**Cordless robotic pool cleaner**

**Who needs it and why**
- Owners of private pools who now vacuum by hand or drag a powered cleaner on a cable.
- It should clean floor, walls and waterline on its own, then be lifted out, emptied and charged.

**Market**
- 30,000 a year, as a middle-priced product. Processes and suppliers are open.

**Cleaning**
- Pools up to 120 m² and 2.5 m deep.
- Travel at 8 m/min or more, up to the end of a charge.
- Cross drain covers and sills 25 mm high.
- Draw at least 280 litres of water a minute and hold back particles of 200 micron.
- Hold 3 litres of debris, and keep it in when the cleaner is lifted out.

**Power**
- 3.3 hours on one charge, at an average draw of 70 W over a cleaning programme.

**Handling**
- No more than 8.5 kg dry.
- No larger than 440 mm long, 450 mm wide and 290 mm high.
- One person lifts it out by a grip, full of water. The grip and all that carries it must take a pull of 210 N.
- The filter comes out from above and is emptied without tools.

**Environment and safety**
- Chlorinated water, sand, and summers in full sun.
- Electrics sealed to IP68.
- A 12 mm test finger must not reach the pump's blades, even with the filter out.

## Design

**What the water asks for**

At 2.5 m the pressure is 25 kPa. I size the sealed parts for 3 m, or 29 kPa. The dry limit of 8.5 kg matters more, because the cleaner must sink. A sealed body filling only half of the permitted 440 x 450 x 290 mm box would displace 29 litres and need some 20 kg of ballast. So the body floods, and only a housing with battery, boards and motors stays dry, plus a small potted box for the lamps. The housing's room is about 101 x 214 x 115 mm less a slope over the brush, 2.3 litres.

The flooded cleaner should weigh a few newtons, shared between its axles. I estimate 7 N, trimmed by a foam float over the pumps. Small holes in basket and hood let trapped air out.

**Tracks, and one motor for all that rolls**

On four wheels with a 293 mm wheelbase, a 25 mm sill between the axles would meet the floor of the body, 20 mm up. A track's lower run carries the cleaner over it. The tracks also drive the rear roller, which needs no sealed shaft of its own.

Two traction motors would steer well, but they add about 0.4 kg and a second drive, and the rear roller would have to be split. I take one gearmotor and steer by running the two pumps unequally. This saves parts and leaves steering to be proved in water.

The gearmotor gives 1 N m at 115 rpm. It lies beside an 8 mm cross shaft and drives it through two 26-tooth gears, so the shaft can run the full width. Twelve-tooth pinions turn 51-tooth rings inside the front wheels, a ratio of 4.25.
- Speed: 22 belt pitches of 17.68 mm x 27 rpm = 10.5 m/min.
- Force: with 0.3 N m left for the front brush, 0.7 x 4.25 / 0.062 m = 48 N before losses, against 7 N of weight under water.
- At the 2.2 N m peak, with one side jammed, the shaft's weakest section is its flatted end. Taken as a 6 mm round with the 4 mm thread bored out, it sees 65 MPa in torsion. The tooth force also bends it as far as the play in the pinion's bush allows, so this end is to be tested at peak torque.

The shaft turns in two 688 ball bearings behind double-lip seals. Outside, the pinions, brush and roller run in HDPE bushes with play for sand.

The TPU belts are 2.8 mm thick. Wheel teeth enter shut pockets under their 50 lugs, which drive and guide the belt. Each belt is moulded 0.8 mm inside its wheels, so about 5 mm of stretch keeps it tight.

**Two pumps that also push**

One pump could lift 280 l/min, but its single jet could not steer. Two pumps with 52 mm impellers stand on the housing's cover. I estimate 160 l/min each at 1,900 rpm against 0.9 m. Their ducts blow outward and rearward, and 45 degree louvres turn the water up, so the reaction presses the cleaner forward and down. In a duct 33 x 30 mm the water runs at 2.7 m/s, and 2.7 kg/s x 2.7 m/s gives 7 N a side at most. The flared mouth lowers that.

Guard bars in the pump's eye leave gaps under 10 mm, and so do the louvres.

**The path through the filter**

Water enters two floor slots of 26 x 70 mm at about 1.5 m/s and lifts a silicone flap over each. It passes 180 micron mesh on the basket's walls. An inner wall, a tray and ribs close a room round basket and pump eyes, so that the pumps draw through the floor. A coarse mesh divides the basket, so leaves stay in one half and grit goes on to the other.

**Battery**

3.3 h x 70 W is 231 Wh. Eighteen cells of 2.75 Ah hold 178 Wh and last 2.5 h. Twenty-four, six in series and four in parallel, hold 238 Wh and weigh 1.1 kg. They stand upright, low in the housing.

**Materials and processes at 30,000 a year**

Nearly all shells are injection moulded. That volume carries the tools, and the shapes curve both ways.
- ASA for skins in the sun, ABS for chassis and volutes, PC-ABS for handle and housing. Walls are mostly 2.5 to 3 mm with 0.6 degrees of draft, and the clips need slides or lifters.
- Acetal for wheels and brush gear, glass-filled PBT for the loaded pinions.
- Extruded PVC for roller tubes, pressed silicone for brushes and the charging lead's grommet, die-cut sheet for flaps and mesh, die-cut foam for the seals round the basket, in two layers for the clip covers with their pockets.
- Sintered steel for the spur gears, a stamped bracket for the motor. The cross shaft is turned and its seal lands ground.

Motors, cells, bearings, seals, sealed connectors, relief valve and screws are bought. Screws in the water are stainless 316.

**Leads**

Two leads leave the housing through sealed M8 sockets. One goes to the light box, the other round the basket to the charging socket at the rear. Battery and gearmotor leads have loops long enough to plug in with the cover standing beside the housing.

**Assembly and service**

The motor unit is built and closed on the bench, with a valve port for the leak test. Then come:
1. chassis, with floor strip, inlet seal and bushes
2. motor unit, volutes and impellers
3. upper frames with their clip covers, fascia with handle, the charging lead's grommet, panels
4. basket, lid, float and front cover
5. rollers, pinions, wheels, tracks and side covers.

The owner opens a catch, swings the lid to 95 degrees and lifts the basket out; its floor and top unsnap by hand. Tracks come off behind clipped side covers. A battery change is workshop work, because upper body and volutes must come off first.

**Check against the brief**

- Size: met, 398 x 405 x 259 mm over side covers and soft rings.
- Dry mass: met, 7.5 kg.
- Speed: met at 21.6 V, with 10.5 m/min. At 18 V, near the end of a charge, 8.8 m/min are left in proportion to the voltage; this is to be tested under load.
- Pool area: to be tested, since it depends on the steering. A 250 mm brush at 8 m/min sweeps about 400 m² in 3.3 h, over three times 120 m².
- Debris: missed for leaves alone. The basket holds about 3.8 litres, but the divider leaves them only the front half, 1.9 litres. It must move well back, or be left out where leaves prevail.
- Particles: to be tested. The mesh is 180 micron. The space under the lid is open to the pool, so the pumps draw water into the basket through its four 5 mm vents, and the mesh still strains it. Round each inlet throat a slit of nearly 0.5 mm would let grit pass the mesh, so a foam frame 7.5 mm thick fills the 6.5 mm between chassis and basket floor. The lid's middle rib and the play of catch and hinges let the basket rise by 0.6 mm at most, which leaves 0.4 mm of squeeze. But a raised basket opens a slit of 600 x 0.6 = 360 mm² under its rim, through which water from under the lid flows past the mesh. At work some 1.5 kPa of suction on 0.02 m² press the basket down with 30 N, so the foam must yield by 1 mm under less. At 2.5 m the water also shrinks closed cells by up to a fifth, or about 0.5 mm of the foam's thickness. That is more than a raised basket's 0.4 mm, so a soft pad under the lid's rib must hold it down; the model has none yet. Tests must then show that rim and foam both seal. The inner wall's 16 clip windows would leave about 11 mm² open each, and the 10.5 mm hole for the charging lead 71 mm²: 250 mm² in all, or up to 63 l/min past the mesh. Foam covers close the windows from inside, soft enough to press the barbs back through them, and a slit silicone grommet closes the hole. Five 2.5 mm holes and the catch's slot in the tray stay open, 25 + 35 = 60 mm²: at 4.2 m/s, from the full 0.9 m of head, they let in 15 l/min at most, 5% of the flow. Tests must show what grit that carries.
- Keeping debris in: to be tested, since the flaps must not sag through their openings.
- Flow: to be tested, and missed near the end of a charge. The estimate is 320 l/min with a clean mesh, but near the end of a charge it falls short: at 18 V the motors' 2,200 rpm at 24 V drop to 1,650, and the flow to 278 l/min at best. The pumps need faster motors.
- Run time and draw: to be tested. At full flow the cleaner takes about 4.4 A and lasts 2.5 h. Slowed to 280 l/min, the pumps should need 82 x (280/320)³ = 55 W, the drive at part load 13 W, and boards and lamps 2 W: 70 W and 3.4 h. Ageing soon takes these 3% in hand, so the pack needs cells of more than 2.75 Ah.
- Obstacles of 25 mm: sills to be tested, narrow covers missed. The screw heads under the strip carrier clear the floor by only 15 mm, and by 10 mm once rings and brush yield and the belts' lugs bear, so a narrow cover between the tracks must first lift the brush, and then the bottom lands on it. Before release the body must sit more than 15 mm higher over the floor, and 259 + 15 = 274 mm leaves room for that. But the cross shaft ties the housing to the front wheels' gears, and the brush hangs on the same gears and would leave the floor with them. So larger wheels, longer tracks and a brush that still reaches down have to be worked out, with chassis sides and side covers to suit; the crossing, and the pick-up through the raised floor slots, are then to be tested. The model does not have this: its body sits at the lower height.
- Walls, waterline and steering: to be tested. Above the water the flooded body grows heavy, and everything hangs on the jets. They give 14 N at most, the weight of 1.4 litres. The height this can hold, and its turning moment against two tied tracks, must be worked out first; stronger jets or a second traction motor may follow.
- Handle: to be tested. Four screws join it to its cap, four the cap to the fascia and four the fascia to the chassis, 210 / 4 = 53 N each if they share evenly. They won't, as the grip lies ahead of them all, so each pair's load has to be calculated before the test.
- IP68 at 2.5 m: to be tested. The four shaft seals are the wearing parts.
- Sun, sand and chlorine: to be tested. Chlorine attacks the seals' NBR and the wheels' acetal, so FKM seals and another wheel plastic are to be weighed before release.
- Finger safety: met, gaps under 12 mm.
- Emptying without tools: met.
- Cost: not costed. The many moulds are the largest risk.

One conflict stays open. The 80 mm foam rings turn with the rear wheels, so their rims run at 13.6 m/min against the belts' 10.5. Something always slips. The rings grip tiles and scrub, but they will wear. Their life has to be measured, and tougher foam or spare rings planned to suit.

design.py (build123d, millimetres) builds the pieces and their assembly, and ends with product, the parts list, where each made piece names the folder of its shop programs. Its other words: bodies: what moves as one, the first standing still; joins: how the copies of a body hold; joints: a tree, each at 0 in the pose drawn; after: joints that move first; holds_by: the pair that keeps a setting, or hand, or load; stops: copies that meet at the end of a range; couples: gears, screws, belts and cables; rolls: how it runs on the floor; cables: drawn only; order: each copy with the way it comes from, and how far; show: about six seconds of the product at work; comes_out: pulls right out; along: threaded on before the wire is fixed; in_place: wound, tied or threaded where it sits; limbs: a latch, tab or flap that bends as part of its piece; carries: the load of its use; yearly: how many are made in a year; spec: the ratings, loads, sizes and flows of such a product; drives: what moves each axis. Part 1 of 4:

FILE: design.py
"""Cordless tracked pool cleaner: one traction motor, two pumps and a two-zone filter basket in a flooded body.

x points forward (handle, large wheels), y to the robot's left. Outlines are lists of corners (u, v, radius).
"""
import math
from functools import cache
from itertools import accumulate

from build123d import *


WALL, DRAFT, TAPER, GAP = 2.5, 0.6, 1, 0.25  # shell wall, draft of walls and of round features, half of a seam
CORNER_R, ROOT_R = WALL / 2, 0.6  # fillets between walls, and at the roots of ribs and bosses
SHUT_OFF = 3  # the lean of a free edge along which a mould's halves shut on each other
GATE_RELIEF = (2.7, 0.6)  # width and depth of the room for a gate's vestige
SIDES = (1, -1)  # left, right
FAR = 300

# Axles (x, z) and tracks
WHEELBASE, AXLE_RISE = 293, 30.25
REAR_AXLE = (-159.5, 40)
FRONT_AXLE = (REAR_AXLE[0] + WHEELBASE, REAR_AXLE[1] + AXLE_RISE)
AXLE_SPAN = math.dist(FRONT_AXLE, REAR_AXLE)
AXLE_SLOPE = math.degrees(math.asin(AXLE_RISE / AXLE_SPAN))
TRACK_Y, TRACK_W, TRACK_T = 163, 32, 2.8  # inner edge, width, belt
TRACK_STRETCH = 0.8  # the belt is moulded this much inside its wheels
LUGS, LUG_H, LUG_ROOT, LUG_TIP = 50, 3, 8, 5  # evenly spaced along the belt's middle, each over a pocket
WHEEL_R, WHEEL_TEETH, REAR_WHEEL_TEETH = 60.5, 22, 11  # the teeth drive and guide the belt in its pockets
REAR_WHEEL_R = (WHEEL_R + TRACK_T / 2) * REAR_WHEEL_TEETH / WHEEL_TEETH - TRACK_T / 2  # both wheels have the belt's pitch, 17.68, on the line that it bends about
TOOTH_H, TOOTH_ROOT, TOOTH_TIP, TOOTH_L, POCKET_PLAY = 2.6, 4.2, 2.4, 21, 0.6
WHEEL_W, WHEEL_WEB, WHEEL_HUB_D, WHEEL_BORE, WHEEL_HUB_L = 28, 14, 42, 36.3, 24
AXLE_BOSS_D, AXLE_SCREW_Y, SPOKES = 30.6, 150, 4
GATE_POST_R, GATE_POST_D, REAR_HUB_D, REAR_RIBS = 28, 3.2, 20.5, 7  # the wheels are gated on a post and on the hub's end, well clear of track and side cover

# Gearing
MODULE, RING_TEETH, PINION_TEETH, SHIFT, BACKLASH, GEAR_W = 2, 51, 12, 0.4, 0.25, 12.5
MESH = MODULE * (RING_TEETH - PINION_TEETH) / 2
BRUSH_ANGLE, PINION_ANGLE, MOTOR_ANGLE, PINION_HUB_D = -63, 180, 62, 17.5
SPUR_MODULE, SPUR_TEETH, SPUR_W, SPUR_HUB_D, SPUR_L, SPUR_Y, SET_SCREW_AT = 1, 26, 8, 18, 17, -79, 12.5


def polar(centre, radius, angle):
    return centre[0] + radius * math.cos(math.radians(angle)), centre[1] + radius * math.sin(math.radians(angle))


BRUSH_AXLE = polar(FRONT_AXLE, MESH, BRUSH_ANGLE)
CROSS_AXLE = polar(FRONT_AXLE, MESH, PINION_ANGLE)
MOTOR_AXLE = polar(CROSS_AXLE, SPUR_MODULE * SPUR_TEETH, MOTOR_ANGLE)

# Rollers
TUBE_D, TUBE_WALL, TUBE_KEYS, KEY_W, KEY_H = 44, 2, 4, 2, 1.5
FIN_ROWS, FIN_T, FIN_SLIT, SKIN_T = 16, 1.5, 1.6, 2
FRONT_BRUSH_R, FRONT_FINS, FRONT_TUBE_L, FRONT_FIN_ANGLE = 35.5, 12, 250, -94
REAR_BRUSH_R, REAR_FINS, REAR_TUBE_L, REAR_FIN_ANGLE = 40, 10, 301, -80
RING_W = 39.5
ADAPTER_L, ADAPTER_FLANGE, HEX_AF, HEX_L = 30, 2, 14, 12
FLOOD_HOLES, FLOOD_HOLE_D, FLOOD_PCD = 8, 5, 28.6  # through them the tubes fill and drain
JOURNAL_D, BUSH_D, BUSH_L, BUSH_FLANGE, BUSH_LUG = 19.8, 24, 7.5, 1.5, 3
END_FLOAT = 0.8  # at each end of the rollers and of the cross shaft

# Skin: half plans, station by station from the rear middle to the front middle
BELT = [(-185, 0), (-183, 42), (-177.5, 80), (-168, 108), (-152, 134), (-128, 153), (-98, 163), (-55, 170), (-5, 174), (40, 175), (78, 173), (110, 167), (137, 154), (156, 130), (167, 96), (173, 50), (175.5, 0)]
EAVES = [(-169, 0), (-166.5, 40), (-160, 75), (-151, 101), (-137, 124), (-116, 141), (-90, 153), (-52, 160), (-5, 164), (40, 165), (78, 163.5), (108, 158), (132, 146), (149, 123), (159, 91), (164, 48), (166, 0)]
CREASE = [(-168.5, 0), (-165, 38), (-155.5, 70), (-144, 94), (-129, 114), (-109, 127), (-86, 135), (-52, 140), (-5, 142), (40, 142), (76, 141), (102, 137), (122, 127), (136, 108), (145, 80), (150, 42), (152, 0)]
RIDGE = [(-148, 0), (-146, 35), (-142, 66), (-135, 90), (-122, 107), (-104, 116), (-84, 120), (-50, 123), (-5, 124), (40, 124), (78, 124), (100, 120), (116, 111), (127, 95), (134, 70), (138, 37), (140, 0)]
BROW = [(130, 148), (146, 124), (155, 92), (160, 48), (162.3, 0)]  # the fascia's top edge, from its corner on
CREASE_BLEND = (0.3, 0.1)  # the share of the vee that is rounded, at the rear and at the sides
BOWL = [(0, 0), (12, 2.4), (24, 7), (36, 14.5), (48, 25)]  # under the belt seam: drop, inset
# Seams in side view: height at x = 0, rise
SEAM, SILL, EAVES_LINE, CREASE_LINE, HANDLE_LINE = (128.3, 0.106), (136.3, 0.106), (221.7, -0.053), (178, -0.027), (124.9, 0.444)
SEAM_X, STRIP_H, STRIP_Y, BAND = 78, 4, 107, 3.6  # upright seam, belt strip, border of the blue panels
CROWN = [(-190, 228), (-160, 239.3), (-130, 247.4), (-100, 253.6), (-70, 257.4), (-40, 259.3), (-10, 259.4), (20, 258), (50, 254.7), (80, 249.7), (110, 242)]
CROWN_R = 610  # the top's curve across
# Front cover: (x, z) in the middle and at its side
NOSE = [((20, 258), (20, 243)), ((50, 254.7), (50, 239.7)), ((80, 249.7), (78, 235)), ((107, 242.8), (98, 227)), ((130, 232.5), (113, 214)), ((146, 219), (123, 198)), ((155, 203), (129, 181)), ((160, 185), (133, 164))]
NOSE_HALF = 135
PAD = [(30, 38, 0), (100, 29, 5)]  # raised pad on the front cover
PAD_LINE, PAD_MARK, PAD_MARK_D = (261.8, -0.138), 77, 14
DECK_EDGE = [(SEAM_X + 10, 129, 0), (-40, 128, 300), (-175, 107, 0)]
REAR_SEAM = [(-195, 122), (-130, 64)]
BLUE_FRONT, BLUE_R, OUTLET_FRONT, OUTLET_R = (69, 51), 13, (50, 34), 7.5  # x at the top and the bottom
LOUVRES, LOUVRE_X, LOUVRE_PITCH, LOUVRE_T, LOUVRE_ANGLE = 6, -46.5, 15.6, 1.5, 45
PANEL_GATE = (65.8, 205.7)  # where the side panel reaches furthest forward
OUTLET = [(38, 212.5, 25), (19, 200, 60), (0, 179, 14), (17, 155, 40), (40, 139, 0), (60, 139, 0), (60, 212.5, 0)]
VENTS, HANDLE_VENTS, VENT_L, VENT_W = [(-66, 140.5), (52, 145)], [(101, 144)], 7, 2.6
LID = [(-128.5, 0, 500), (-123.5, 93, 27), (-20, 100.5, 1.5), (-30, 127.3, 1.5), (30, 128, 3), (43, 88, 120), (48.5, 0, 400)]
SEAM_SLOT, SEAM_SLOT_Y = (2, 9), 98.5  # two vents in the front cover's edge, at the lid
LID_GAP, RECESS, RECESS_Z = 0.8, [(-170, 48, 15), (-104, 43, 24), (-98, 0, 100)], 236
HINGE, HINGE_Y, HINGE_W, HINGE_T, HINGE_PIN, HINGE_SCREWS, HINGE_FOOT_Z = (63, 244), 34, 20, 4.5, 4, (22, 33), 244
LID_OPEN, SPOKE_ANGLE, STOP_R, LUG_T, LUG_LINE = 95, 284, 13, 3.6, (257.9, -0.157)  # the open lid's hinges bear on a second pin
STOP = polar(HINGE, STOP_R, SPOKE_ANGLE - LID_OPEN - math.degrees(math.asin((HINGE_T + HINGE_PIN) / 2 / STOP_R)))
LID_POST, CATCH_X, CATCH_W, CATCH_BARB, CATCH_TOP = (-10, 110), -122.5, 16, 1.3, 243
CATCH_T, CATCH_BAR = 2.4, (1.8, 68, 6.5)  # the bar that the catch twists: thickness, span, depth

# Handle sections from the root to the middle: outer foot (x, y), outer top and inner top (x, y, z)
HANDLE = [((48, 173), (48, 165, 222), (48, 130, 241)), ((78, 170.5), (78, 163.5, 222), (78, 129.5, 236)), ((110, 166), (108, 158.5, 222.5), (105, 127, 232.7)),
          ((140, 155), (134, 148, 225), (128, 121, 231.6)), ((164, 136), (156, 131, 230.5), (145, 110, 232.5)), ((179, 108), (170, 104, 234.5), (156, 91, 234)),
          ((186, 81), (176.7, 78, 236.3), (161.4, 69, 235.3)), ((190.5, 54), (181.1, 52, 237.6), (164.8, 46, 236.3)), ((193.1, 27), (183.7, 26, 238.3), (166.8, 23, 236.8)),
          ((194, 0), (184.5, 0, 238.6), (167.5, 0, 237))]
GRIP_HOLLOW = [(120, 106, 0), (192, 106, 30), (209, 0, 300)]  # where the grip's underside slopes up for the fingers, measured along that side
HANDLE_TILT, HANDLE_EDGE_R, CAP_T, GRIP_VENT_X = 15, 3, 3.3, 177
HANDLE_SCREWS, CAP_SCREWS = [(109, 148), (143, 132)], [(96, 139), (125, 141)]
ROOT_SEAT, SPIGOT_D, SPIGOT_H, SPIGOT_DRAFT = -6, 9, 2, HANDLE_TILT + 1  # the cap's spigots sit in the fascia and take the lift

# Control strip, in a frame on the fascia: x across, y up, z out
FASCIA_WALL, PANEL_AT, PANEL_TILT = 3, (167.3, 0, 177.5), 15
WINDOW, DISH, DISH_DEPTH = [(63, -8.5, 3), (70, 1, 0), (70, 8.5, 0)], [(67, -17, 8), (90, 30, 2)], 1.2  # the window's tips are blunt
KNOB_X, KNOB_W, KNOB_H, KNOB_RIBS, SWITCH_TRAVEL, STEM_W, STEM_H = -5, 16, 12, 5, 8, 8, 5
SEAT_Z, BACK_Z, LAMPS = -1.8, -5, (-48, -40, -32)
LIGHT_BOX, LIGHT_BOX_Z, LIGHT_SCREWS, LIGHT_BOARD_Z, LIGHT_BOARD_SCREWS = (-56, 14, 10.5), (-12, -27), (-61, 22), -19, (-24, 7)
SOCKET_Z, SOCKET_SEAT, CAP_D, CAP_END = 130, -176.5, 19, -184.5

# Chassis
CHASSIS_Y, FLOOR_Z, HOOD_R, EAR_R, FENDER_R = 160, 20, 59, 28.5, 46
OPENING_Z, OPENING_Y, OPENING_R, TRACK_ROOM, HOOD_VENT = 68, 130, 10, (68, 37.75), (147, 150)
CROWN_VENTS, CROWN_VENT_D = [(142, 35), (142, 105)], 5  # they let the air over the brush out of the hood, behind the fascia
TUB_X, TUB_Y, POCKET_Y, EAR_Y, STEP = (-113, 134), 129.2, 132.8, 153, 57  # the floor steps over the brush along x - z = STEP
SEAT_Y, EAR_SEAT_Y = 140.5, 161  # ends of the bush seats
BOSS_H, SLIDE_Y = 14, 100  # from SLIDE_Y on, the sides have draft toward y
BELT_SCREWS, HOUSING_LUGS, FASCIA_POST, FASCIA_SCREW = [(-104, 136), (-25, 146), (69, 152)], [(30, 138), (116, 138)], (147, 76), (86, 152)
FASCIA_POST_Z, FASCIA_SEAT_Z = 184, 115
INLET, THROAT_Z = ((-42, -16), (7, 77)), 34
DRAINS, DRAIN_X, DRAIN_W, DRAIN_PITCH = 6, (-107, -91), 20, 26
FRONT_DRAINS, LEAD_Y, LEAD_GRIPS = [(8, 123.5), (44, 118)], 102, (-35, -75)
STRIP_X, STRIP_T, STRIP_L, STRIP_SCREW_X, STRIP_SCREWS = -70, 1.5, 250, -82, (-111, -37, 37, 111)
COVER_R, COVER_REAR_R, COVER_Y, COVER_RIM, COVER_PEAK, COVER_RIDGE = 58.8, 27.5, 192, 5, 10.5, (-284, -34.5)
COVER_POSTS, COVER_CLIPS, POST_D = [(-85, 28), (-225, 14)], [(-110, 1), (-195, -1)], 9  # from the front axle along the axles' line

# Inner wall, tray, dam and fence close a room round the basket and the pumps' eyes, so that the pumps draw through the floor
INNER_WALL = [(-141, 82, 25), (-92, 124.5, 25), (-9, 124.5, 6), (60, 93.5, 0)]
DAM, DAM_T, FENCE, FENCE_T = [(-9.5, 180), (-9.5, 123), (30, 105.3), (30, 0)], 1.3, [(12, 112.5), (86, 100), (86, 0)], 1.6
FLANGE_END, TRAY_Z, TRAY_Y, TRAY_R, TRAY_FRONT, TRAY_RIB_X, LIP_Y, DUCT_Y = -7, 220, 121, 1.1, 72, 19, 104.5, 160
TOP_SCREWS, COVER_SCREWS, COVER_SEATS = [(-131, 45), (-88, 111), (-42, 109)], [(63, 108), (128, 98)], (229, 186)
PANEL_CLIPS, REAR_CLIPS, FRAME_CLIPS, FRAME_CLIP_Z = [(-72, 205), (-26, 203), (-72, 146), (-26, 150)], [(42, 205), (42, 140)], [(-54, 118), (-8, TRAY_Y + WALL), (36, TRAY_Y + WALL)], 230
SILL_CLIPS, SILL_CLIP_Z, SILL_LUG = (-72, -26), 5, (-138, 121)  # they hold the side frames' bottom strips, this far over the seam
FRAME_STOPS = [(-100, 118.6, 239.4), (-36, 127.2, 243.5), (68, 128.8, 235.6)]  # on the side frames' top seam, just under deck and front cover
CLIP_W, CLIP_T, BARB = 10, 2, 0.7
LEDGE = [(70, 131, 0), (104, 128, 10), (120, 108, 6), (121, 91, 6), (140, 68, 8), (146, 0, 200)]
FLOAT = [(88.5, 112, 3), (116, 112, 3), (119, 91, 3), (160, 91, 0)]  # half of its plan

# Basket
BASKET_X, BASKET_Y, BASKET_R, BASKET_Z, BASKET_WALL, BASKET_RIM, BASKET_DRAFT = (-113.5, 12.5), 90.5, 10.5, 31, 2, 3.5, 0.8
BASKET_MID = sum(BASKET_X) / 2
MESH_T, MESH_Z, LONG_MESH_W, SHORT_MESH_W, RIB_W, MESH_LAP = 0.5, (56, 197), 156, 46, 5, 3
LONG_PANES, PANE_ROWS, HOOKS, CHIMNEY_Z, FLAP_T, FLAP_SCREW_X, FLAP_SCREWS = 4, 2, (-45, 45), 46, 2, -9.8, (-66, -18, 18, 66)
GRIP_W, GRIP_H, FLOOR_RIB_H = 70, 25, 8
SKIRT_T, SKIRT_H, SKIRT_PLAY, SKIRT_LEAD_IN = 1.5, 23, 0.2, 1  # round the floor, higher than its barbs: it keeps the walls on them when a dirty mesh bulges
BASKET_VENTS, BASKET_VENT_D = [(BASKET_MID - 7, 72), (BASKET_X[1] - 8, 72)], 5  # they let the air out of both zones, so that the robot sinks

# Sealed housing and what it holds
HOUSING_X, HOUSING_Y, HOUSING_Z, HOUSING_WALL, HOUSING_FLANGE, FLANGE_T = (26, 127), 107, (25, 143), 3, 13, 4.5
GROOVE, GROOVE_DEPTH, FLANGE_SCREW_OUT = (1.5, 5), 2.5, 9
LID_TOP = HOUSING_Z[1] + HOUSING_WALL
FLANGE_SCREWS = [(x, side * y) for side in SIDES for x, y in [(HOUSING_X[0] - FLANGE_SCREW_OUT, 34), (HOUSING_X[0] - FLANGE_SCREW_OUT, 96), (HOUSING_X[1] + FLANGE_SCREW_OUT, 34), (HOUSING_X[1] + FLANGE_SCREW_OUT, 96),
                                                              (46, HOUSING_Y + FLANGE_SCREW_OUT), (76, HOUSING_Y + FLANGE_SCREW_OUT), (122, HOUSING_Y + FLANGE_SCREW_OUT - 1)]]
LUG_SLOT = 1.6  # takes up the scatter of two mouldings over the robot's width
WALL_RIBS, END_RIB_X, COVER_RIBS, RIB_H = (17, 51, 80), 62, (16, 40, 62, 84), 8  # against 3 m of water
SHAFT_D, SHAFT_HALF, SHAFT_FLAT, SHAFT_FLAT_L, BEARING_D, BEARING_W, BEARING_Y = 8, 128, 3, 9, 16, 5, 108
SEAL_D, SEAL_W, BRACKET_BUSH_D, SADDLE_Y = 18, 5, 12, 8
FOOT_Z, BRACKET_Y, BRACKET_T, BRACKET_SCREWS, BRACKET_SCREW_Y, BRACKET_EDGE = 33, -73, 2.5, (50, 72), -90, -97
GEARMOTOR_D, GEARMOTOR_CAN_D, GEARMOTOR_L, GEARMOTOR_PCD, GEARMOTOR_BOSS = 37, 36, 92, 28, 12
CELL_D, CELL_L, CELL_PITCH, CELL_ROWS, CELL_GROUP, PACK_AT, PACK_GAP, HOLDER_T, BUS_T, BUS_W = 18.4, 65, 19.6, 3, 4, (57.7, 14), 11, 6.5, 0.3, 8
CELL_SHOULDER, PROBE_DEPTH = 0.2, 20  # the can's rim lies this far under its plus button, and the thermistors under the pack's top
PROTECTION_BOARD, PROTECTION_SCREW_X, TIE_PASS_D, SPACER_H, BOARD_T = (56, 46), 24, 8, 8, 1.6
MAIN_BOARD, MAIN_BOARD_AT, MAIN_BOARD_HOLES = (94, 76), (77, 0, 118), (42, 33)
PUMP_PLUG_X, MOTOR_PLUG_X, BATTERY_PLUG_X, SERVICE_PLUG_X = 7, 25, 20, 32  # along the main board's long edges
TAP_Y, LINK_TAP_X, OUTPUT_X, OUTPUT_Y, PROBE_PAD = 17.5, 17.2, 23.5, 12, (-17.5, 3.8)  # the protection board's wire holes
BULKHEADS, VALVE_AT, PORT_D, LEAD_D, PLUG_D, DESICCANT_AT = [(38, 0), (116, 0)], (115, -51), 12, 4.4, 9.6, (108, 72)

# Pumps
PUMP_AT, PUMP_Z, PUMP_MOTOR_D, PUMP_MOTOR_L, PUMP_PCD, PUMP_SHAFT_D, PUMP_SEAL = (60, 62), 180, 45, 38, 52, 5, (14, 5)
IMPELLER_D, IMPELLER_Z, IMPELLER_H, BLADES, EYE_D, HUB_H, HUB_WEB = 52, 167, 26.5, 6, 40, 12.5, 2.5
CAMBER, GUARD_BARS, HEAT_PLATE_T = ((13, 0), (18, -36), (24.7, -72)), 3, 1.5  # the blades lie 27 degrees off the circle
SCROLL_R, TONGUE_ANGLE, DUCT_HEADING, DUCT_OFFSET, DUCT_HALF, DUCT_L = (33.5, 52), 100, 135, 28.5, 16.5, 140
MOUTH = {1: [(FAR, 32), (38, 32), (19, 20), (1, 0)], -1: [(FAR, 33), (30, 33), (17, 25), (1, 0)]}  # above and below the parting, the ducts' rear walls turn out along the outlet's edge
MOUTH_FRONT = {1: 45, -1: 38}  # and so do their front walls
VOLUTE_WALL, VOLUTE_HALF, MOUTH_HALF, FLARE, VOLUTE_LUGS, VOLUTE_SEAT = 2, 15, 31, (38, 98), (150, 235, 315, 380), 158

# Thread-forming screws: diameter
TINY, SMALL, MIDDLE, LARGE = 2.2, 2.9, 3.5, 3.9


# ---------------------------------------------------------------- features


def lean(depth, draft=DRAFT):
    return abs(depth) * math.tan(math.radians(draft))


def level(line, x, lift=0):
    return line[0] + line[1] * x + lift


def band(line, width):
    """The outline of a wall along an open line."""
    points = [Vector(point) for point in line]
    ways = [(b - a).normalized() for a, b in zip(points, points[1:])]
    mitres = [(a + b) / (1 + a.dot(b)) for a, b in zip(ways[:1] + ways, ways + ways[-1:])]
    left, right = ([(p.X - side * m.Y * width / 2, p.Y + side * m.X * width / 2) for p, m in zip(points, mitres)] for side in SIDES)
    return left + right[::-1]


def both(half):
    """An outline from its left half; corners on the middle line stand once."""
    return half + [(u, -v, *rest) for u, v, *rest in half[::-1] if v]


def right_across(half):
    """A line from its left half, which ends on the middle line."""
    return both(half[:-1])


def across(half):
    """An outline from its right half."""
    return half + [(-u, *rest) for u, *rest in half[::-1] if u]


def rect(u, v, radius=0):
    return [(u[0], v[0], radius), (u[1], v[0], radius), (u[1], v[1], radius), (u[0], v[1], radius)]


def about(middle, size):
    return middle - size / 2, middle + size / 2


def outline(corners, grow=0):
    """A closed wire through rounded corners, moved out by grow."""
    points = [Vector(c[0], c[1]) for c in corners]
    hand = math.copysign(1, sum(a.cross(b).Z for a, b in zip(points, points[1:] + points[:1])))
    marks = []
    for k, point in enumerate(points):
        into, out = (point - points[k - 1]).normalized(), (points[(k + 1) % len(points)] - point).normalized()
        turn = math.atan2(into.cross(out).Z, into.dot(out))
        mitre = Vector(into.Y + out.Y, -into.X - out.X).normalized()
        point += mitre * (hand * grow / math.cos(turn / 2))
        radius = len(corners[k]) > 2 and corners[k][2] and max(corners[k][2] + grow * math.copysign(1, turn * hand), 0.2)
        reach, sag = radius * abs(math.tan(turn / 2)), radius * (1 / math.cos(turn / 2) - 1)
        marks.append((point - into * reach, point - mitre * math.copysign(sag, turn), point + out * reach))
    edges = []
    for (start, middle, end), following in zip(marks, marks[1:] + marks[:1]):
        if (end - start).length > 1e-6:
            edges.append(Edge.make_three_point_arc(start, middle, end))
        if (following[0] - end).length > 1e-6:
            edges.append(Edge.make_line(end, following[0]))
    return Wire(edges)


def stack(corners, levels, plane=Plane.XY):
    """A solid through an outline at several (height, growth)."""
    return Solid.make_loft([plane.offset(height) * outline(corners, grow) for height, grow in levels], ruled=True)


def prism(corners, start, end, draft=DRAFT, grow=0, plane=Plane.XY):
    """An outline drawn from one height to another; it narrows by the draft on its way."""
    if not draft:
        return Solid.extrude(plane.offset(start) * Face(outline(corners, grow)), plane.z_dir * (end - start))
    return stack(corners, [(start, grow), (end, grow - lean(end - start, draft))], plane)


def sideways(corners, start, end, draft=DRAFT, grow=0):
    """The same for an outline (x, z) drawn along y."""
    return prism(corners, -start, -end, draft, grow, Plane.XZ)


def cone(d, start, end, at=(0, 0), draft=TAPER, plane=Plane.XY):
    """A boss or hole of diameter d at start; it narrows by the draft toward end."""
    seat = Plane(plane.from_local_coords((*at, start)), x_dir=plane.x_dir, z_dir=plane.z_dir * math.copysign(1, end - start))
    length = abs(end - start)
    return Solid.make_cone(d / 2, d / 2 - lean(length, draft), length, seat) if draft else Solid.make_cylinder(d / 2, length, seat)


def peg(d, start, end, at, draft=TAPER):
    """The same about an axis (x, z) along y."""
    return cone(d, -start, -end, at, draft, Plane.XZ)


def block(x=(-FAR, FAR), y=(-FAR, FAR), z=(-FAR, FAR)):
    (x0, x1), (y0, y1), (z0, z1) = sorted(x), sorted(y), sorted(z)
    return Solid.make_box(x1 - x0, y1 - y0, z1 - z0, Plane((x0, y0, z0)))


def under(line, lift=0):
    """All that lies under a sloping seam."""
    return sideways([(-FAR, level(line, -FAR, lift)), (FAR, level(line, FAR, lift)), (FAR, -FAR), (-FAR, -FAR)], -FAR, FAR, 0)


def pair(solid):
    return [solid, solid.mirror(Plane.XZ)]


def paired(places):
    return [(x, side * y) for side in SIDES for x, y in places]


def sharp_edges(solid, sense):
    """Where two faces meet in an outside (1) or inside (-1) corner."""
    first = {}
    for face in solid.faces():
        for edge in face.edges():
            normal = face.normal_at(edge @ 0.5)
            if first.setdefault(edge, normal).cross(normal).dot(edge % 0.5) * sense < -0.5:
                yield edge


def rounded(shape, where, radius=CORNER_R, sense=1):
    """Rounds the corners whose middles pass a test. A room's outside corners become the fillets of the walls round it."""
    solid = shape.solid()
    return solid.fillet(radius, [edge for edge in sharp_edges(solid, sense) if where(edge @ 0.5)])


def rooted(part, features, radius=ROOT_R):
    """Adds ribs or bosses to the open part, with fillets at their roots."""
    add(features)
    fillet(part.edges(Select.NEW), radius)


def boss(screw, top, foot, at, plane=Plane.XY):
    """The boss for a thread-forming screw that enters at top."""
    return cone(2.1 * screw, top, foot, at, -TAPER, plane)


def pilot(screw, top, foot, at, plane=Plane.XY):
    """A short core pin is straight, a long one tapers."""
    long = abs(foot - top) > 10
    return cone(round((0.83 if long else 0.77) * screw, 1), top, foot, at, TAPER * long, plane)


def clearance(screw, top, foot, at, plane=Plane.XY):
    return cone(screw + 0.5, top, foot, at, 0, plane)


def cup(screw, seat, mouth, at, plane=Plane.XY):
    """A well whose floor bears on a boss at seat: its body, and its room with the screw's hole."""
    way, bore = math.copysign(1, mouth - seat), 2 * screw + 0.7
    room = cone(bore, seat + way * WALL, mouth + way * 12, at, -TAPER, plane) + clearance(screw, seat - way, seat + way * (WALL + 1), at, plane)
    return cone(bore + 3.6, seat, mouth, at, -TAPER, plane), room


def clip_plane(at, out, barb):
    """Where a clip goes through a wall: z points back to its root, y is the barb's side."""
    return Plane(at, x_dir=Vector(barb).cross(Vector(out)), z_dir=out)


def clip(plane, length, wall=WALL):
    """A cantilever clip: a blade whose shoulders bear on the wall, and a tongue with a barb behind it."""
    catch, tip = -wall - 0.25, -wall - 4.3
    blade = prism(rect(about(0, CLIP_W + 5), (-CLIP_T, 0)), 0.15, length, -DRAFT, plane=plane)
    profile = [(-CLIP_T + 0.1, 1), (-CLIP_T + 0.3, tip), (-0.7, tip), (BARB, catch - 0.6), (BARB, catch), (-0.1, catch), (-0.1, 1)]
    tongue = plane * prism(profile, -CLIP_W, CLIP_W, 0, plane=Plane.YZ) & prism(rect(about(0, CLIP_W), (-5, 5)), 2, tip - 1, 1.5, plane=plane)
    return blade + tongue


def clip_window(plane, wall=WALL, reach=1.5):
    return prism(rect(about(0, CLIP_W + 0.4), (-CLIP_T - BARB - 0.4, 0.05)), -wall - 1.5, reach, 0, plane=plane)


def hull(front, rear):
    """The side outline round both axles."""
    wrap = math.degrees(math.acos((rear - front) / AXLE_SPAN))
    corner = lambda centre, r, a, b: (*polar(centre, r / math.cos(math.radians(b - a) / 2), AXLE_SLOPE + (a + b) / 2), r)
    return [corner(FRONT_AXLE, front, -wrap, 0), corner(FRONT_AXLE, front, 0, wrap), corner(REAR_AXLE, rear, wrap, 180), corner(REAR_AXLE, rear, 180, 360 - wrap)]


def hexagon(flats):
    return [(*polar((0, 0), flats / math.sqrt(3), 60 * k), 1) for k in range(6)]


def gear_outline(module, teeth, shift, tip, root, thicker):
    """Involute teeth, the first on +x; thicker is added to each flank."""
    pitch, angle = module * teeth / 2, math.radians(20)
    base = pitch * math.cos(angle)
    involute = lambda r: math.tan(math.acos(min(base / r, 1))) - math.acos(min(base / r, 1))
    half = lambda r: math.degrees((module * (math.pi / 4 + shift * math.tan(angle))) / pitch + thicker / r + involute(pitch) - involute(r))
    radii = [root + (tip - root) * share for share in (0, 0.25, 0.5, 0.75, 1)]
    edges = []
    for k in range(teeth):
        at = lambda r, a: Vector(polar((0, 0), r, k * 360 / teeth + a))
        rise, fall = [at(r, -half(r)) for r in radii], [at(r, half(r)) for r in radii[::-1]]
        edges += [Edge.make_spline(rise, parameters=list(range(5))), Edge.make_line(rise[-1], fall[0]), Edge.make_spline(fall, parameters=list(range(5))), Edge.make_line(fall[-1], at(root, 360 / teeth - half(root)))]
    return Wire(edges)


def turned(profile):
    """Revolves a half section (radius, z) about z into the open part."""
    with BuildSketch(Plane.XZ, mode=Mode.PRIVATE) as section:
        add(Face(outline(profile)))
    revolve(section.sketch, Axis.Z)


# ---------------------------------------------------------------- the skin


def inset(plan, depth):
    """A half plan moved inward; depth is one size, or one for each station."""
    ring = [(plan[1][0], -plan[1][1]), *plan, (plan[-2][0], -plan[-2][1])]
    depths = depth if isinstance(depth, list) else [depth] * len(plan)
    normals = [((Vector(*p[:2]) - Vector(*a[:2])).normalized() + (Vector(*b[:2]) - Vector(*p[:2])).normalized()).normalized() for a, p, b in zip(ring, ring[1:], ring[2:])]
    return [(p[0] + n.Y * d, p[1] - n.X * d, *p[2:]) for p, n, d in zip(plan, normals, depths)]


def laid(plan, line, lift=0):
    return [(x, y, level(line, x, lift)) for x, y, *_ in plan]


def between(low, high, line, lift=0):
    """Where the straight lines from one ring to another meet a seam."""
    over = lambda p: p[2] - level(line, p[0], lift)
    return [tuple(Vector(a) + (Vector(b) - Vector(a)) * (over(a) / (over(a) - over(b)))) for a, b in zip(low, high)]


def closed(half, start=-1):
    """A curve through a half ring and its mirror image; it starts at the front (-1) or the rear (1)."""
    whole = lambda points: points[::start] + [(x, -y, *z) for x, y, *z in points[::start][-2:0:-1]]
    steps = [0, *accumulate(math.dist(a, b) for a, b in zip(whole(BELT), whole(BELT)[1:] + whole(BELT)[:1]))]
    return Wire([Edge.make_spline(whole(half), periodic=True, parameters=steps)])


def lofted(rings, ruled=True, start=-1):
    return Solid.make_loft([closed(ring, start) for ring in rings], ruled)


def flush_ring(line, lift=0, depth=0):
    return inset(between(laid(inset(BELT, 2), SILL), laid(EAVES, EAVES_LINE), line, lift), depth)


def crown_z(x, y):
    (x0, z0), (x1, z1) = next(span for span in zip(CROWN, CROWN[1:]) if x <= span[1][0] or span[1] == CROWN[-1])
    return z0 + (z1 - z0) * (x - x0) / (x1 - x0) - y * y / (2 * CROWN_R)


@cache
def flush(depth=0):
    """The body's outer side, as if it had no waist."""
    return lofted([flush_ring((100, 0), 0, depth), flush_ring((265, 0), 0, depth)])


@cache
def shoulder(depth=0):
    """The same side, which turns over a small edge into the sloping shoulder."""
    ridge = [(x, y, crown_z(x, y) + 1.2 - 1.1 * depth) for x, y in RIDGE]
    edges = [flush_ring(EAVES_LINE, lift - sink * depth, back + share * depth) for lift, back, sink, share in ((3, 0, 0.6, 1), (4.5, 0.7, 0.7, 0.85), (5.6, 2, 0.8, 0.7))]
    return lofted([flush_ring((100, 0), 0, depth), *edges, ridge, laid(inset(RIDGE, 12), (262 - depth, 0))])


@cache
def waist(depth=0):
    """The concave vee of the blue panels."""
    crease, low, high = laid(CREASE, CREASE_LINE), flush_ring(SILL, BAND, 1), flush_ring(EAVES_LINE, -BAND, 1)
    depths = [depth * math.dist(a, b) / (a[2] - b[2]) for a, b in zip(crease, low)]
    foot, middle, head = (laid(inset(between(crease, toward, line, lift), depths), line, lift) for toward, line, lift in ((low, SILL, -3), (low, CREASE_LINE, 0), (high, EAVES_LINE, 3)))
    blend = [max(CREASE_BLEND[0] - 0.04 * k, CREASE_BLEND[1]) for k in range(len(CREASE))]
    start, end = ([tuple(Vector(m) + (Vector(p) - Vector(m)) * share) for m, p, share in zip(middle, ring, blend)] for ring in (foot, head))
    bottom = [tuple((Vector(a) + Vector(m) * 2 + Vector(b)) / 4) for a, m, b in zip(start, middle, end)]
    bands = [Shell.make_loft([closed(ring) for ring in rings]).face() for rings in ((foot, start), (start, bottom, end), (end, head))]
    return Solid(Shell([Face(closed(foot)), *bands, Face(closed(head))]))


@cache
def bowl(depth=0):
    """The chassis' flared top; its room runs on past the seam."""
    rows = [(drop - bool(depth) * (1 - drop / 24), back + depth * (1 + drop / 180)) for drop, back in BOWL]
    return lofted([laid(inset(BELT, back), SEAM, -drop) for drop, back in rows], ruled=False, start=1)


@cache
def brow(depth=0):
    """The fascia's leaning face."""
    low = laid(BELT, SEAM)
    high = laid(inset(BELT, 2.7)[:11], SEAM, 23) + laid([(108, 162), *BROW], HANDLE_LINE)
    return lofted([inset(between(low, high, (height, 0)), 1.03 * depth) for height in (125, 205)], start=1)


def arch(middle, side, half, foot):
    """A section across the top: a parabola through (x, z) in the middle and at each side, closed down to foot."""
    left, right = Vector(side[0], half, side[1]), Vector(side[0], -half, side[1])
    corners = [right, Vector(foot[0], -half, foot[1]), Vector(foot[0], half, foot[1]), left]
    bow = Edge.make_bezier(left, Vector(2 * middle[0] - side[0], 0, 2 * middle[1] - side[1]), right)
    return Wire([bow, *(Edge.make_line(a, b) for a, b in zip(corners, corners[1:]))])


@cache
def crown(depth=0):
    """The top, over deck and lid."""
    half = 180
    return Solid.make_loft([arch((x, z - depth), (x, z - depth - half ** 2 / (2 * CROWN_R)), half, (x, 180)) for x, z in CROWN])


@cache
def nose(depth=0):
    """The top where it rolls down to the fascia."""
    middle, side = (inset([(-10, row[0][1]), *row, (row[-1][0] + 4, row[-1][1] - 18)], depth)[1:-1] for row in zip(*NOSE))
    middle[0], side[0] = (NOSE[0][0][0], middle[0][1]), (NOSE[0][0][0], side[0][1])
    foot_z = 150
    last = side[-1][0] + (side[-1][0] - middle[-1][0]) * (foot_z - side[-1][1]) / (side[-1][1] - middle[-1][1])
    feet = [middle[0][0] + (last - middle[0][0]) * k / (len(NOSE) - 1) for k in range(len(NOSE))]
    return Solid.make_loft([arch(m, s, NOSE_HALF, (x, foot_z)) for m, s, x in zip(middle, side, feet)])


HANDLE_WAY = Vector(-math.sin(math.radians(HANDLE_TILT)), 0, math.cos(math.radians(HANDLE_TILT)))  # the handle's mould opens this way


def handle_plane(at):
    """A screw's place on the handle's underside."""
    return Plane((*at, level(HANDLE_LINE, at[0])), x_dir=(0, 1, 0), z_dir=HANDLE_WAY)


def bar_sections(depth):
    """The handle's sections from root to root, each open at its foot; they run on under its bottom plane."""
    feet, outer, inner = (inset([(-FAR, 0), *column], way * depth)[1:] for column, way in zip(zip(*HANDLE), (1, 1, -1)))
    splay = inset([(-FAR, 0), *inner], 1)[1:]
    sections = []
    for k, (foot, b, c, spread) in enumerate(zip(laid(feet, HANDLE_LINE), outer, inner, splay)):
        b, c = Vector(b) - Vector(0, 0, 1.05 * depth), Vector(c) - Vector(0, 0, 1.05 * depth)
        down = c - HANDLE_WAY * 40 + (Vector(spread) - Vector(inner[k])) * lean(40, 3)
        a, d = (Vector(between([tuple(top)], [tuple(low)], HANDLE_LINE, -6)[0]) for top, low in ((b, Vector(foot)), (c, down)))
        if k == 0:
            a, b, c, d = (Vector(HANDLE[0][0][0], p.Y, p.Z) for p in (a, b, c, d))
        toward = lambda p, q: p + (q - p).normalized() * max(HANDLE_EDGE_R - 0.7 * depth, 1)
        sections.append([a, toward(b, a), b, toward(b, c), toward(c, b), c, toward(c, d), d])
    sections += [[Vector(p.X, -p.Y, p.Z) for p in section] for section in sections[-2::-1]]
    return [[Edge.make_bezier(*p[a:b]) for a, b in ((0, 2), (1, 4), (3, 5), (4, 7), (6, 8))] for p in sections]


@cache
def loop(depth=0):
    """The handle as one bent bar."""
    return Solid.make_loft([Wire([*edges, Edge.make_line(edges[-1] @ 1, edges[0] @ 0)]) for edges in bar_sections(depth)])


def channel():
    """The same bar, hollow and open below."""
    return Solid.make_loft([Wire([*outer, Edge.make_line(outer[-1] @ 1, inner[-1] @ 1), *inner[::-1], Edge.make_line(inner[0] @ 0, outer[0] @ 0)]) for outer, inner in zip(bar_sections(0), bar_sections(WALL))])


# ---------------------------------------------------------------- chassis


def deck_z(x):
    """The top of the shelf that follows the track."""
    slope = math.radians(AXLE_SLOPE) + math.asin((HOOD_R - EAR_R) / AXLE_SPAN)
    return FRONT_AXLE[1] + HOOD_R / math.cos(slope) + (x - FRONT_AXLE[0]) * math.tan(slope)


def on_axle_line(along, off=0):
    return polar(polar(FRONT_AXLE, along, AXLE_SLOPE), off, AXLE_SLOPE + 90)


def boss_top(x):
    return min(round(deck_z(x) + BOSS_H), 137)


def pontoon(grow=0):
    """Hood, shelves and ears as one body across the robot."""
    ends = grow - lean(CHASSIS_Y - SLIDE_Y)
    return stack(hull(HOOD_R, EAR_R), [(-CHASSIS_Y, ends), (-SLIDE_Y, grow), (SLIDE_Y, grow), (CHASSIS_Y, ends)], Plane.XZ)


def narrowing(half, at):
    """What a core from below can fill between two side walls."""
    return prism(rect((-FAR, FAR), (-half, half)), at - 20, at + 150, grow=lean(20))


def fender(grow=0):
    """The room round the rear roller."""
    (x, z), r = REAR_AXLE, FENDER_R + grow
    return sideways([(-FAR, 0), (x + r, 0), (x + r, z + r, r), (-FAR, z + r)], -FAR, FAR, 0)


@cache
def roller_room():
    rear = TUB_X[0] - WALL
    shelf = sideways([(-140, -5), (rear + lean(25), -5), (rear - lean(55), deck_z(rear) - WALL), (-140, deck_z(-140) - WALL)], -FAR, FAR, 0)
    return ((fender() & block(x=(-FAR, -120))) + shelf) & narrowing(EAR_Y + 0.6, 11)


@cache
def brush_room():
    r, front, step = HOOD_R - WALL, TUB_X[1] + WALL, STEP + WALL * math.sqrt(2)
    start, end = 86, DRAFT
    corner = polar(FRONT_AXLE, r / math.cos(math.radians(start - end) / 2), (start + end) / 2)
    foot = polar(polar(FRONT_AXLE, r, end), 65, end - 90)
    profile = [(110.5, 5), (111.5, 111.5 - step), (front, front - step), polar(FRONT_AXLE, r, start), (*corner, r), foot]
    opening = prism([(-OPENING_Y - 2, 0), (OPENING_Y + 2, 0), (OPENING_Y + 2, OPENING_Z, OPENING_R + 3), (-OPENING_Y - 2, OPENING_Z, OPENING_R + 3)], 170, 210, 0, plane=Plane.YZ)
    return (sideways(profile, -FAR, FAR, 0) + opening) & narrowing(OPENING_Y + 0.4, FLOOR_Z)


def stepped(solid, inward):
    """Cuts the slope over the front brush off a body in the tub."""
    step = STEP - inward * math.sqrt(2)
    x = 109 - inward
    return solid - sideways([(x - lean(50), 0), (FAR, 0), (FAR, FAR - step), (x, x - step)], -FAR, FAR, 0)


def cover_clip_planes(side):
    along = Vector(math.cos(math.radians(AXLE_SLOPE)), 0, math.sin(math.radians(AXLE_SLOPE)))
    return [clip_plane((on_axle_line(s)[0], side * POCKET_Y, on_axle_line(s)[1]), (0, side, 0), along * way) for s, way in COVER_CLIPS]


def pocket():
    """The left side's recess behind the track, as two rooms: beside the tub and at the ear."""
    end = CHASSIS_Y + 1
    room = sideways(hull(HOOD_R, EAR_R), end, POCKET_Y, grow=-WALL - 0.5)
    main = room & sideways(rect((TUB_X[0], FAR), (FLOOR_Z + WALL, FAR)), end, POCKET_Y)
    ear = room & sideways([(-FAR, 0), (-150, 12.5), (TUB_X[0] - 5, FLOOR_Z + WALL), (TUB_X[0] - 3.5, FLOOR_Z + WALL), (TUB_X[0] - 3.5, FAR), (-FAR, FAR)], end, EAR_Y + 3.2)
    return [rounded(recess, lambda at: at.Y < CHASSIS_Y) for recess in (main, ear)]


def bowl_room():
    """The room in the bowl, down to shelves and fender, and past the ledges over the tracks."""
    ledges = sideways(hull(*TRACK_ROOM), -FAR, FAR, 0, WALL) - prism(rect((-FAR, FAR), about(0, 2 * (CHASSIS_Y - 3))), -10, 150, -DRAFT, -1.25)
    shelves = pontoon(-0.1) + [rounded(ledge, lambda at: abs(at.Y) < CHASSIS_Y, CORNER_R + WALL) for ledge in ledges.solids()]
    return rounded(bowl(WALL) - [rounded(shelves, lambda at: True, sense=-1), fender(WALL)], lambda at: at.Z < level(SEAM, at.X, 0.5))


BUSH_SEATS = [(BRUSH_AXLE, SEAT_Y), (REAR_AXLE, EAR_SEAT_Y), (CROSS_AXLE, SEAT_Y)]


def pry_slot():
    """Under the fascia's edge."""
    return prism(rect((BELT[-1][0] - 7, 190), about(0, 9)), level(SEAM, BELT[-1][0], -2.5), 160, -10)


def belly():
    """What lies under the floor."""
    return sideways([(-150, 0), (-150, 10), (TUB_X[0] - 5, FLOOR_Z), (FAR, FLOOR_Z), (FAR, 0)], -FAR, FAR, 0)


def dam():
    """Ribs from the chassis' sides to the motor housing, and a sill under it."""
    top, shelf, wall = HOUSING_Z[1] - FLANGE_T - 0.5, deck_z(DAM[0][0]) - 1.2, POCKET_Y - 1.6
    section = across([(wall, FLOOR_Z + 1), (wall, shelf), (CHASSIS_Y - 1.6, shelf), (CHASSIS_Y - 1.6, shelf + 11.5), (169, shelf + 11.5), (172.6, shelf + 29)])
    room = (prism(section, DAM[0][0] - 5, DAM[-1][0] + 5, 0, plane=Plane.YZ) & under(SEAM, -0.1)) + prism(HOUSING, 120, HOUSING_Z[1], grow=HOUSING_FLANGE - 0.1)
    return (prism(band(right_across(DAM), DAM_T), top, FLOOR_Z, -DRAFT, -0.1) & room) - prism(HOUSING, HOUSING_Z[1], HOUSING_Z[0] - 0.3, grow=HOUSING_WALL + 0.3)

def make_chassis():
    floor, foot = FLOOR_Z + WALL, POCKET_Y - 1
    track_room = rounded(sideways(hull(*TRACK_ROOM), CHASSIS_Y - 0.3, 185, -DRAFT), lambda at: at.Y < CHASSIS_Y)
    with BuildPart() as chassis:
        # The bowl, cut back over the tracks, on the pontoon
        add(bowl() - pair(track_room) - pontoon(-1))
        add(pontoon())
        add([rounded(roller_room(), lambda at: at.X > -131 and at.Z > 0), rounded(brush_room(), lambda at: at.X < 180 and at.Z > 10), belly()], mode=Mode.SUBTRACT)
        add([half for solid in pocket() for half in pair(solid)], mode=Mode.SUBTRACT)
        # The room inside: the bowl down to the shelves, and the tub between them
        add(bowl_room(), mode=Mode.SUBTRACT)
        add(rounded(stepped(prism(rect(TUB_X, (-TUB_Y, TUB_Y), 3), floor, 131, -DRAFT), 0), lambda at: at.Z < 100), mode=Mode.SUBTRACT)
        # Sides: wheel boss, bush seats, sockets for the side cover
        sockets = [on_axle_line(along, side * off) for along, off in COVER_POSTS for side in SIDES]
        boss_end = TRACK_Y + WHEEL_HUB_L
        bosses = [peg(AXLE_BOSS_D, foot, boss_end, FRONT_AXLE) - peg(AXLE_BOSS_D - 5.4, boss_end + 1, foot - 1, FRONT_AXLE), boss(LARGE, -AXLE_SCREW_Y, -foot, FRONT_AXLE, Plane.XZ)]
        bosses += [peg(BUSH_D + 5, foot, SEAT_Y, CROSS_AXLE), peg(BUSH_D + 5, EAR_Y + 2, EAR_SEAT_Y, REAR_AXLE)]
        bosses += [peg(POST_D + 5, foot, CHASSIS_Y, at) - peg(POST_D + 0.5, CHASSIS_Y + 1, foot - 1, at) for at in sockets]
        rooted(chassis, [half for solid in bosses for half in pair(solid)])
        standing = [sideways([polar(polar(FRONT_AXLE, r, angle), off, angle + 90) for r, off in ((14, -0.7), (reach, -0.7), (reach, 0.7), (14, 0.7))], CHASSIS_Y - 0.5, foot, -DRAFT) for angle, reach in ((10, 56.8), (90, 56.8), (235, 60))]
        standing += [peg(BUSH_D + 5, foot, SEAT_Y, BRUSH_AXLE), sideways(rect(about(BRUSH_AXLE[0], 14), (FLOOR_Z + 1, FLOOR_Z + 5)), foot, SEAT_Y - 1)]
        x, y = FASCIA_SCREW
        standing += [sideways([(x - 5, FASCIA_SEAT_Z), (x + 5, FASCIA_SEAT_Z), (x + 5, deck_z(x + 5) - 1.5), (x - 5, deck_z(x - 5) - 1.5)], CHASSIS_Y - 2, foot, -DRAFT)]
        add([half for solid in standing for half in pair(solid)])
        holes = [pilot(LARGE, -AXLE_SCREW_Y, -POCKET_Y - 1, FRONT_AXLE, Plane.XZ), clip_window(cover_clip_planes(1)[0], 4), clip_window(cover_clip_planes(1)[1], 4)]
        holes += [peg(BUSH_D, SEAT_Y - BUSH_L, SEAT_Y + 1, axle, 0) + peg(JOURNAL_D + 1, TUB_Y - 2, SEAT_Y, axle, 0) for axle in (BRUSH_AXLE, CROSS_AXLE)]
        holes += [sideways(rect(about(BRUSH_AXLE[0], 20), (0, FLOOR_Z + 6)), CHASSIS_Y + 1, SEAT_Y), cone(3, 120, 135, HOOD_VENT, 0)]
        holes += [cone(CROWN_VENT_D, FRONT_AXLE[1] + HOOD_R, FRONT_AXLE[1] + HOOD_R - 2 * WALL, at) for at in CROWN_VENTS]
        holes += [peg(BUSH_D, EAR_Y - 2, EAR_SEAT_Y + 1, REAR_AXLE, 0), cone(10, FLOOR_Z - 1, floor + 2, FASCIA_SCREW, 0)]
        holes += [sideways(rect((x + BUSH_D / 2 - 1, x + BUSH_D / 2 + 3.5), about(z, BUSH_LUG + 0.3)), y + 1, y - BUSH_LUG - 0.3, 0) for (x, z), y in BUSH_SEATS]
        holes += [prism(rect(about(x, 20), about(y, 7), 3), FLOOR_Z - 1, floor + 1, 0) for x, y in FRONT_DRAINS]
        add([half for solid in holes for half in pair(solid)], mode=Mode.SUBTRACT)
        add([prism(rect(about(x, 2.4), about(LEAD_Y + side * 3.65, 3)), floor - 1, floor + 7) for x in LEAD_GRIPS for side in SIDES])  # they pinch the charging lead
        # Bosses on the shelves, hollow posts for the fascia, inlet throats
        places = paired(BELT_SCREWS + HOUSING_LUGS)
        shelf_bosses = lambda plan: [boss(LARGE, boss_top(x), deck_z(x) - 1.6, (x, y)) for x, y in paired(plan)]
        rooted(chassis, shelf_bosses(BELT_SCREWS[:-1] + HOUSING_LUGS) + [cone(12.4, 125.6, FASCIA_POST_Z, at, 2) - brush_room() for at in paired([FASCIA_POST])]
               + [boss(SMALL, floor + 5, floor - 1, (STRIP_SCREW_X, y)) for y in STRIP_SCREWS] + pair(prism(rect(*INLET, 4), floor - 1, THROAT_Z, grow=2.1)))
        add(shelf_bosses(BELT_SCREWS[-1:]) + [cone(9, deck_z(x) + 3, deck_z(x) - 1.6, at, -TAPER) for at in paired([FASCIA_SCREW])])  # these run into the ledges' fillets
        add([pilot(LARGE, boss_top(x), deck_z(x) - 1.1, (x, y)) for x, y in places] + [clearance(LARGE, deck_z(x) + 4, FASCIA_SEAT_Z - 1, at) for at in paired([FASCIA_SCREW])]
            + [cone(8.8, 118, FASCIA_POST_Z - 15, at, 2) + pilot(LARGE, FASCIA_POST_Z, FASCIA_POST_Z - 16, at) for at in paired([FASCIA_POST])]
            + [pilot(SMALL, FLOOR_Z, floor + 6, (STRIP_SCREW_X, y)) for y in STRIP_SCREWS] + pair(prism(rect(*INLET, 4), THROAT_Z + 1, FLOOR_Z - 1, -DRAFT)), mode=Mode.SUBTRACT)
        with BuildSketch(Plane.XY.offset(FLOOR_Z)):  # drains
            with Locations((sum(DRAIN_X) / 2, 0)), GridLocations(1, DRAIN_PITCH, 1, DRAINS):
                RectangleRounded(DRAIN_X[1] - DRAIN_X[0], DRAIN_W, 3)
        extrude(amount=WALL, mode=Mode.SUBTRACT)
        add(pry_slot(), mode=Mode.SUBTRACT)
        add(dam())
    return chassis.part


# ---------------------------------------------------------------- upper body


def inner_wall(grow=0, start=100, end=TRAY_Z - WALL):
    return prism(both(INNER_WALL), start, end, grow=grow - lean(start - 100))


def wall_clip_plane(at, z, out):
    """A clip's place on the leaning inner wall; the upper barbs point up, the lower ones down."""
    return clip_plane(Vector(*at, z) - Vector(out) * lean(z - 100), out, (0, 0, 1 if z > CREASE_LINE[0] else -1))


PANEL_CLIP_PLANES = [wall_clip_plane((x, INNER_WALL[1][1]), z, (0, 1, 0)) for x, z in PANEL_CLIPS]
REAR_CLIP_PLANES = [wall_clip_plane((INNER_WALL[0][0], side * y), z, (-1, 0, 0)) for y, z in REAR_CLIPS for side in SIDES]
FRAME_CLIP_PLANES = [clip_plane((x, y, FRAME_CLIP_Z), (0, 1, 0), (0, 0, -1)) for x, y in FRAME_CLIPS]
SILL_CLIP_PLANES = [clip_plane((x, y - lean(25), level(SEAM, x, SILL_CLIP_Z)), (0, 1, 0), (SEAM[1], 0, -1)) for x, y in [SILL_LUG, *((x, INNER_WALL[1][1]) for x in SILL_CLIPS)]]


def lead_hole(end):
    """Lets the charging lead's plug through the inner wall."""
    return cone(PLUG_D + 0.9, INNER_WALL[0][0] + 5, end, (0, SOCKET_Z), 0, Plane.YZ)


def make_lead_grommet():
    """Slit, so that it goes over the charging lead. Its flange lies on z = 0, outside the inner wall, where the pumps' suction holds it."""
    r = (PLUG_D + 0.9) / 2 + 0.1  # the hole squeezes it shut on the lead
    with BuildPart() as grommet:
        turned([(LEAD_D / 2, -WALL), (r - 0.5, -WALL), (r, 0.8 - WALL), (r, 0), (r + 2.7, 0), (r + 2.7, 1.5), (LEAD_D / 2, 1.5)])
    return grommet.part


LEFT_WALL_CLIPS = PANEL_CLIP_PLANES + SILL_CLIP_PLANES[1:]
CLIP_COVER_PLANES = REAR_CLIP_PLANES + LEFT_WALL_CLIPS + [Plane((p.origin.X, -p.origin.Y, p.origin.Z), x_dir=-p.x_dir, z_dir=-p.z_dir) for p in LEFT_WALL_CLIPS]


def make_clip_cover():
    """Closed-cell foam with a pocket for a clip's tongue, stuck on the inner wall's inside, z = 0."""
    with BuildPart() as cover:
        add(block(about(0, CLIP_W + 9), about(-1.2, 12), (-7, 0)))
        add(block(about(0, CLIP_W + 1.4), about(-1.2, 4.8), (-5, 1)), mode=Mode.SUBTRACT)
    return cover.part


def wall_end(gap=0):
    """Where the inner wall clears the housing's flange and meets the fences. Its edge leans back both ways from the pumps' middle."""
    tip = HOUSING_FLANGE + 0.4 - gap - lean(PUMP_Z - LID_TOP, SHUT_OFF)
    return stack(HOUSING, [(z, tip + lean(z - PUMP_Z, SHUT_OFF)) for z in (100, PUMP_Z, TRAY_Z)])


def make_belt_frame():
    """The white strip under the waist. The wall behind it, which the panels clip to."""
    top, high = TRAY_Z - WALL, SILL[0] - SEAM[0] - 2 * GAP
    cups = [cup(LARGE, boss_top(x), level(SEAM, x, 3), (x, y)) for x, y in paired(BELT_SCREWS)]
    with BuildPart() as frame:
        add(lofted([laid(BELT, SEAM), laid(inset(BELT, 2), SEAM, high)]))
        add(lofted([laid(inset(BELT, 4.3), SEAM, WALL), laid(inset(BELT, 4), SEAM, high + 1)]), mode=Mode.SUBTRACT)
        add(pair(block(y=(STRIP_Y, FAR)) - under(SEAM, STRIP_H - GAP)), mode=Mode.SUBTRACT)
        rail = DUCT_Y + 3  # the flange is cut away where it must pass the pumps' ducts
        add(prism(both([(FLANGE_END, rail), (61, rail), (61, 144), (FAR, 144)]), 100, 150, 0), mode=Mode.SUBTRACT)
        add(inner_wall() - under(SEAM, 0.2) - wall_end())
        fillet([edge for edge in frame.edges(Select.NEW) if (edge @ 0.5).X < FLANGE_END and edge.length > 2 * WALL], CORNER_R)
        add([body & under(SEAM, WALL / 2) for body, _ in cups])
        add([rounded(inner_wall(-WALL, 90, top - WALL), lambda at: at.Z > top - WALL - 1), prism(both(INNER_WALL), top + 1, top - 4, 0, -20), block(x=(SEAM_X - GAP, FAR)), *(room for _, room in cups)], mode=Mode.SUBTRACT)
        add(prism(basket_outline(), top + 1, top - 4, 0, 2) + block((CATCH_X - 3, BASKET_X[0]), about(0, CLIP_W + 5), (top - 4, top + 1)), mode=Mode.SUBTRACT)
        x, y = SILL_LUG
        add(pair(prism(rect(about(x, CLIP_W + 7), (y - WALL - 0.1, y - 0.4)), level(SEAM, x, 11), 100, -DRAFT) - under(SEAM, 1)))
        add([half for plane in PANEL_CLIP_PLANES + SILL_CLIP_PLANES for half in pair(clip_window(plane))] + [clip_window(plane) for plane in REAR_CLIP_PLANES], mode=Mode.SUBTRACT)
        add([clearance(MIDDLE, top + 1, top - 4, at) for at in paired(TOP_SCREWS)] + [lead_hole(-150)], mode=Mode.SUBTRACT)
    return frame.part


def basket_outline():
    return rect(BASKET_X, (-BASKET_Y, BASKET_Y), BASKET_R)


def tray(grow, floor):
    """The sunken tray under the lid and the front cover."""
    ear = LID[2][0] + 2
    shape = both(LID[:2] + [(ear, LID[2][1], 1.5 + WALL), (ear, TRAY_Y - LID_GAP, 3), (TRAY_FRONT, TRAY_Y - LID_GAP, 8)])
    return prism(shape, floor, 262, -TAPER, LID_GAP + grow - lean(250 - floor, TAPER))


def fence(way, root, gap):
    """The upper (1) or lower (-1) half of the wall that the volutes pass through."""
    wall = prism(band(right_across(FENCE), FENCE_T), PUMP_Z + way * gap, root, -DRAFT)
    return (wall & wall_end(0.5)) - pair(volute_room(way, VOLUTE_WALL + gap))


def ear_room():
    """Over the tray's front half, for the lid's ears."""
    return prism(both([(LID[2][0] - 2.5, LID[2][1]), (LID[3][0] - 4, 130), (FAR, 130)]), 262, FRAME_CLIP_Z + 5, SHUT_OFF, 0.6)


def over_lip():
    """What lies over the tray's front lip; it widens upward."""
    foot, half = TRAY_Z - 1, LIP_Y + 0.5
    return prism(across([(half, foot), (half + lean(262 - foot, SHUT_OFF), 262)]), TRAY_FRONT + 2, FAR, 0, plane=Plane.YZ)
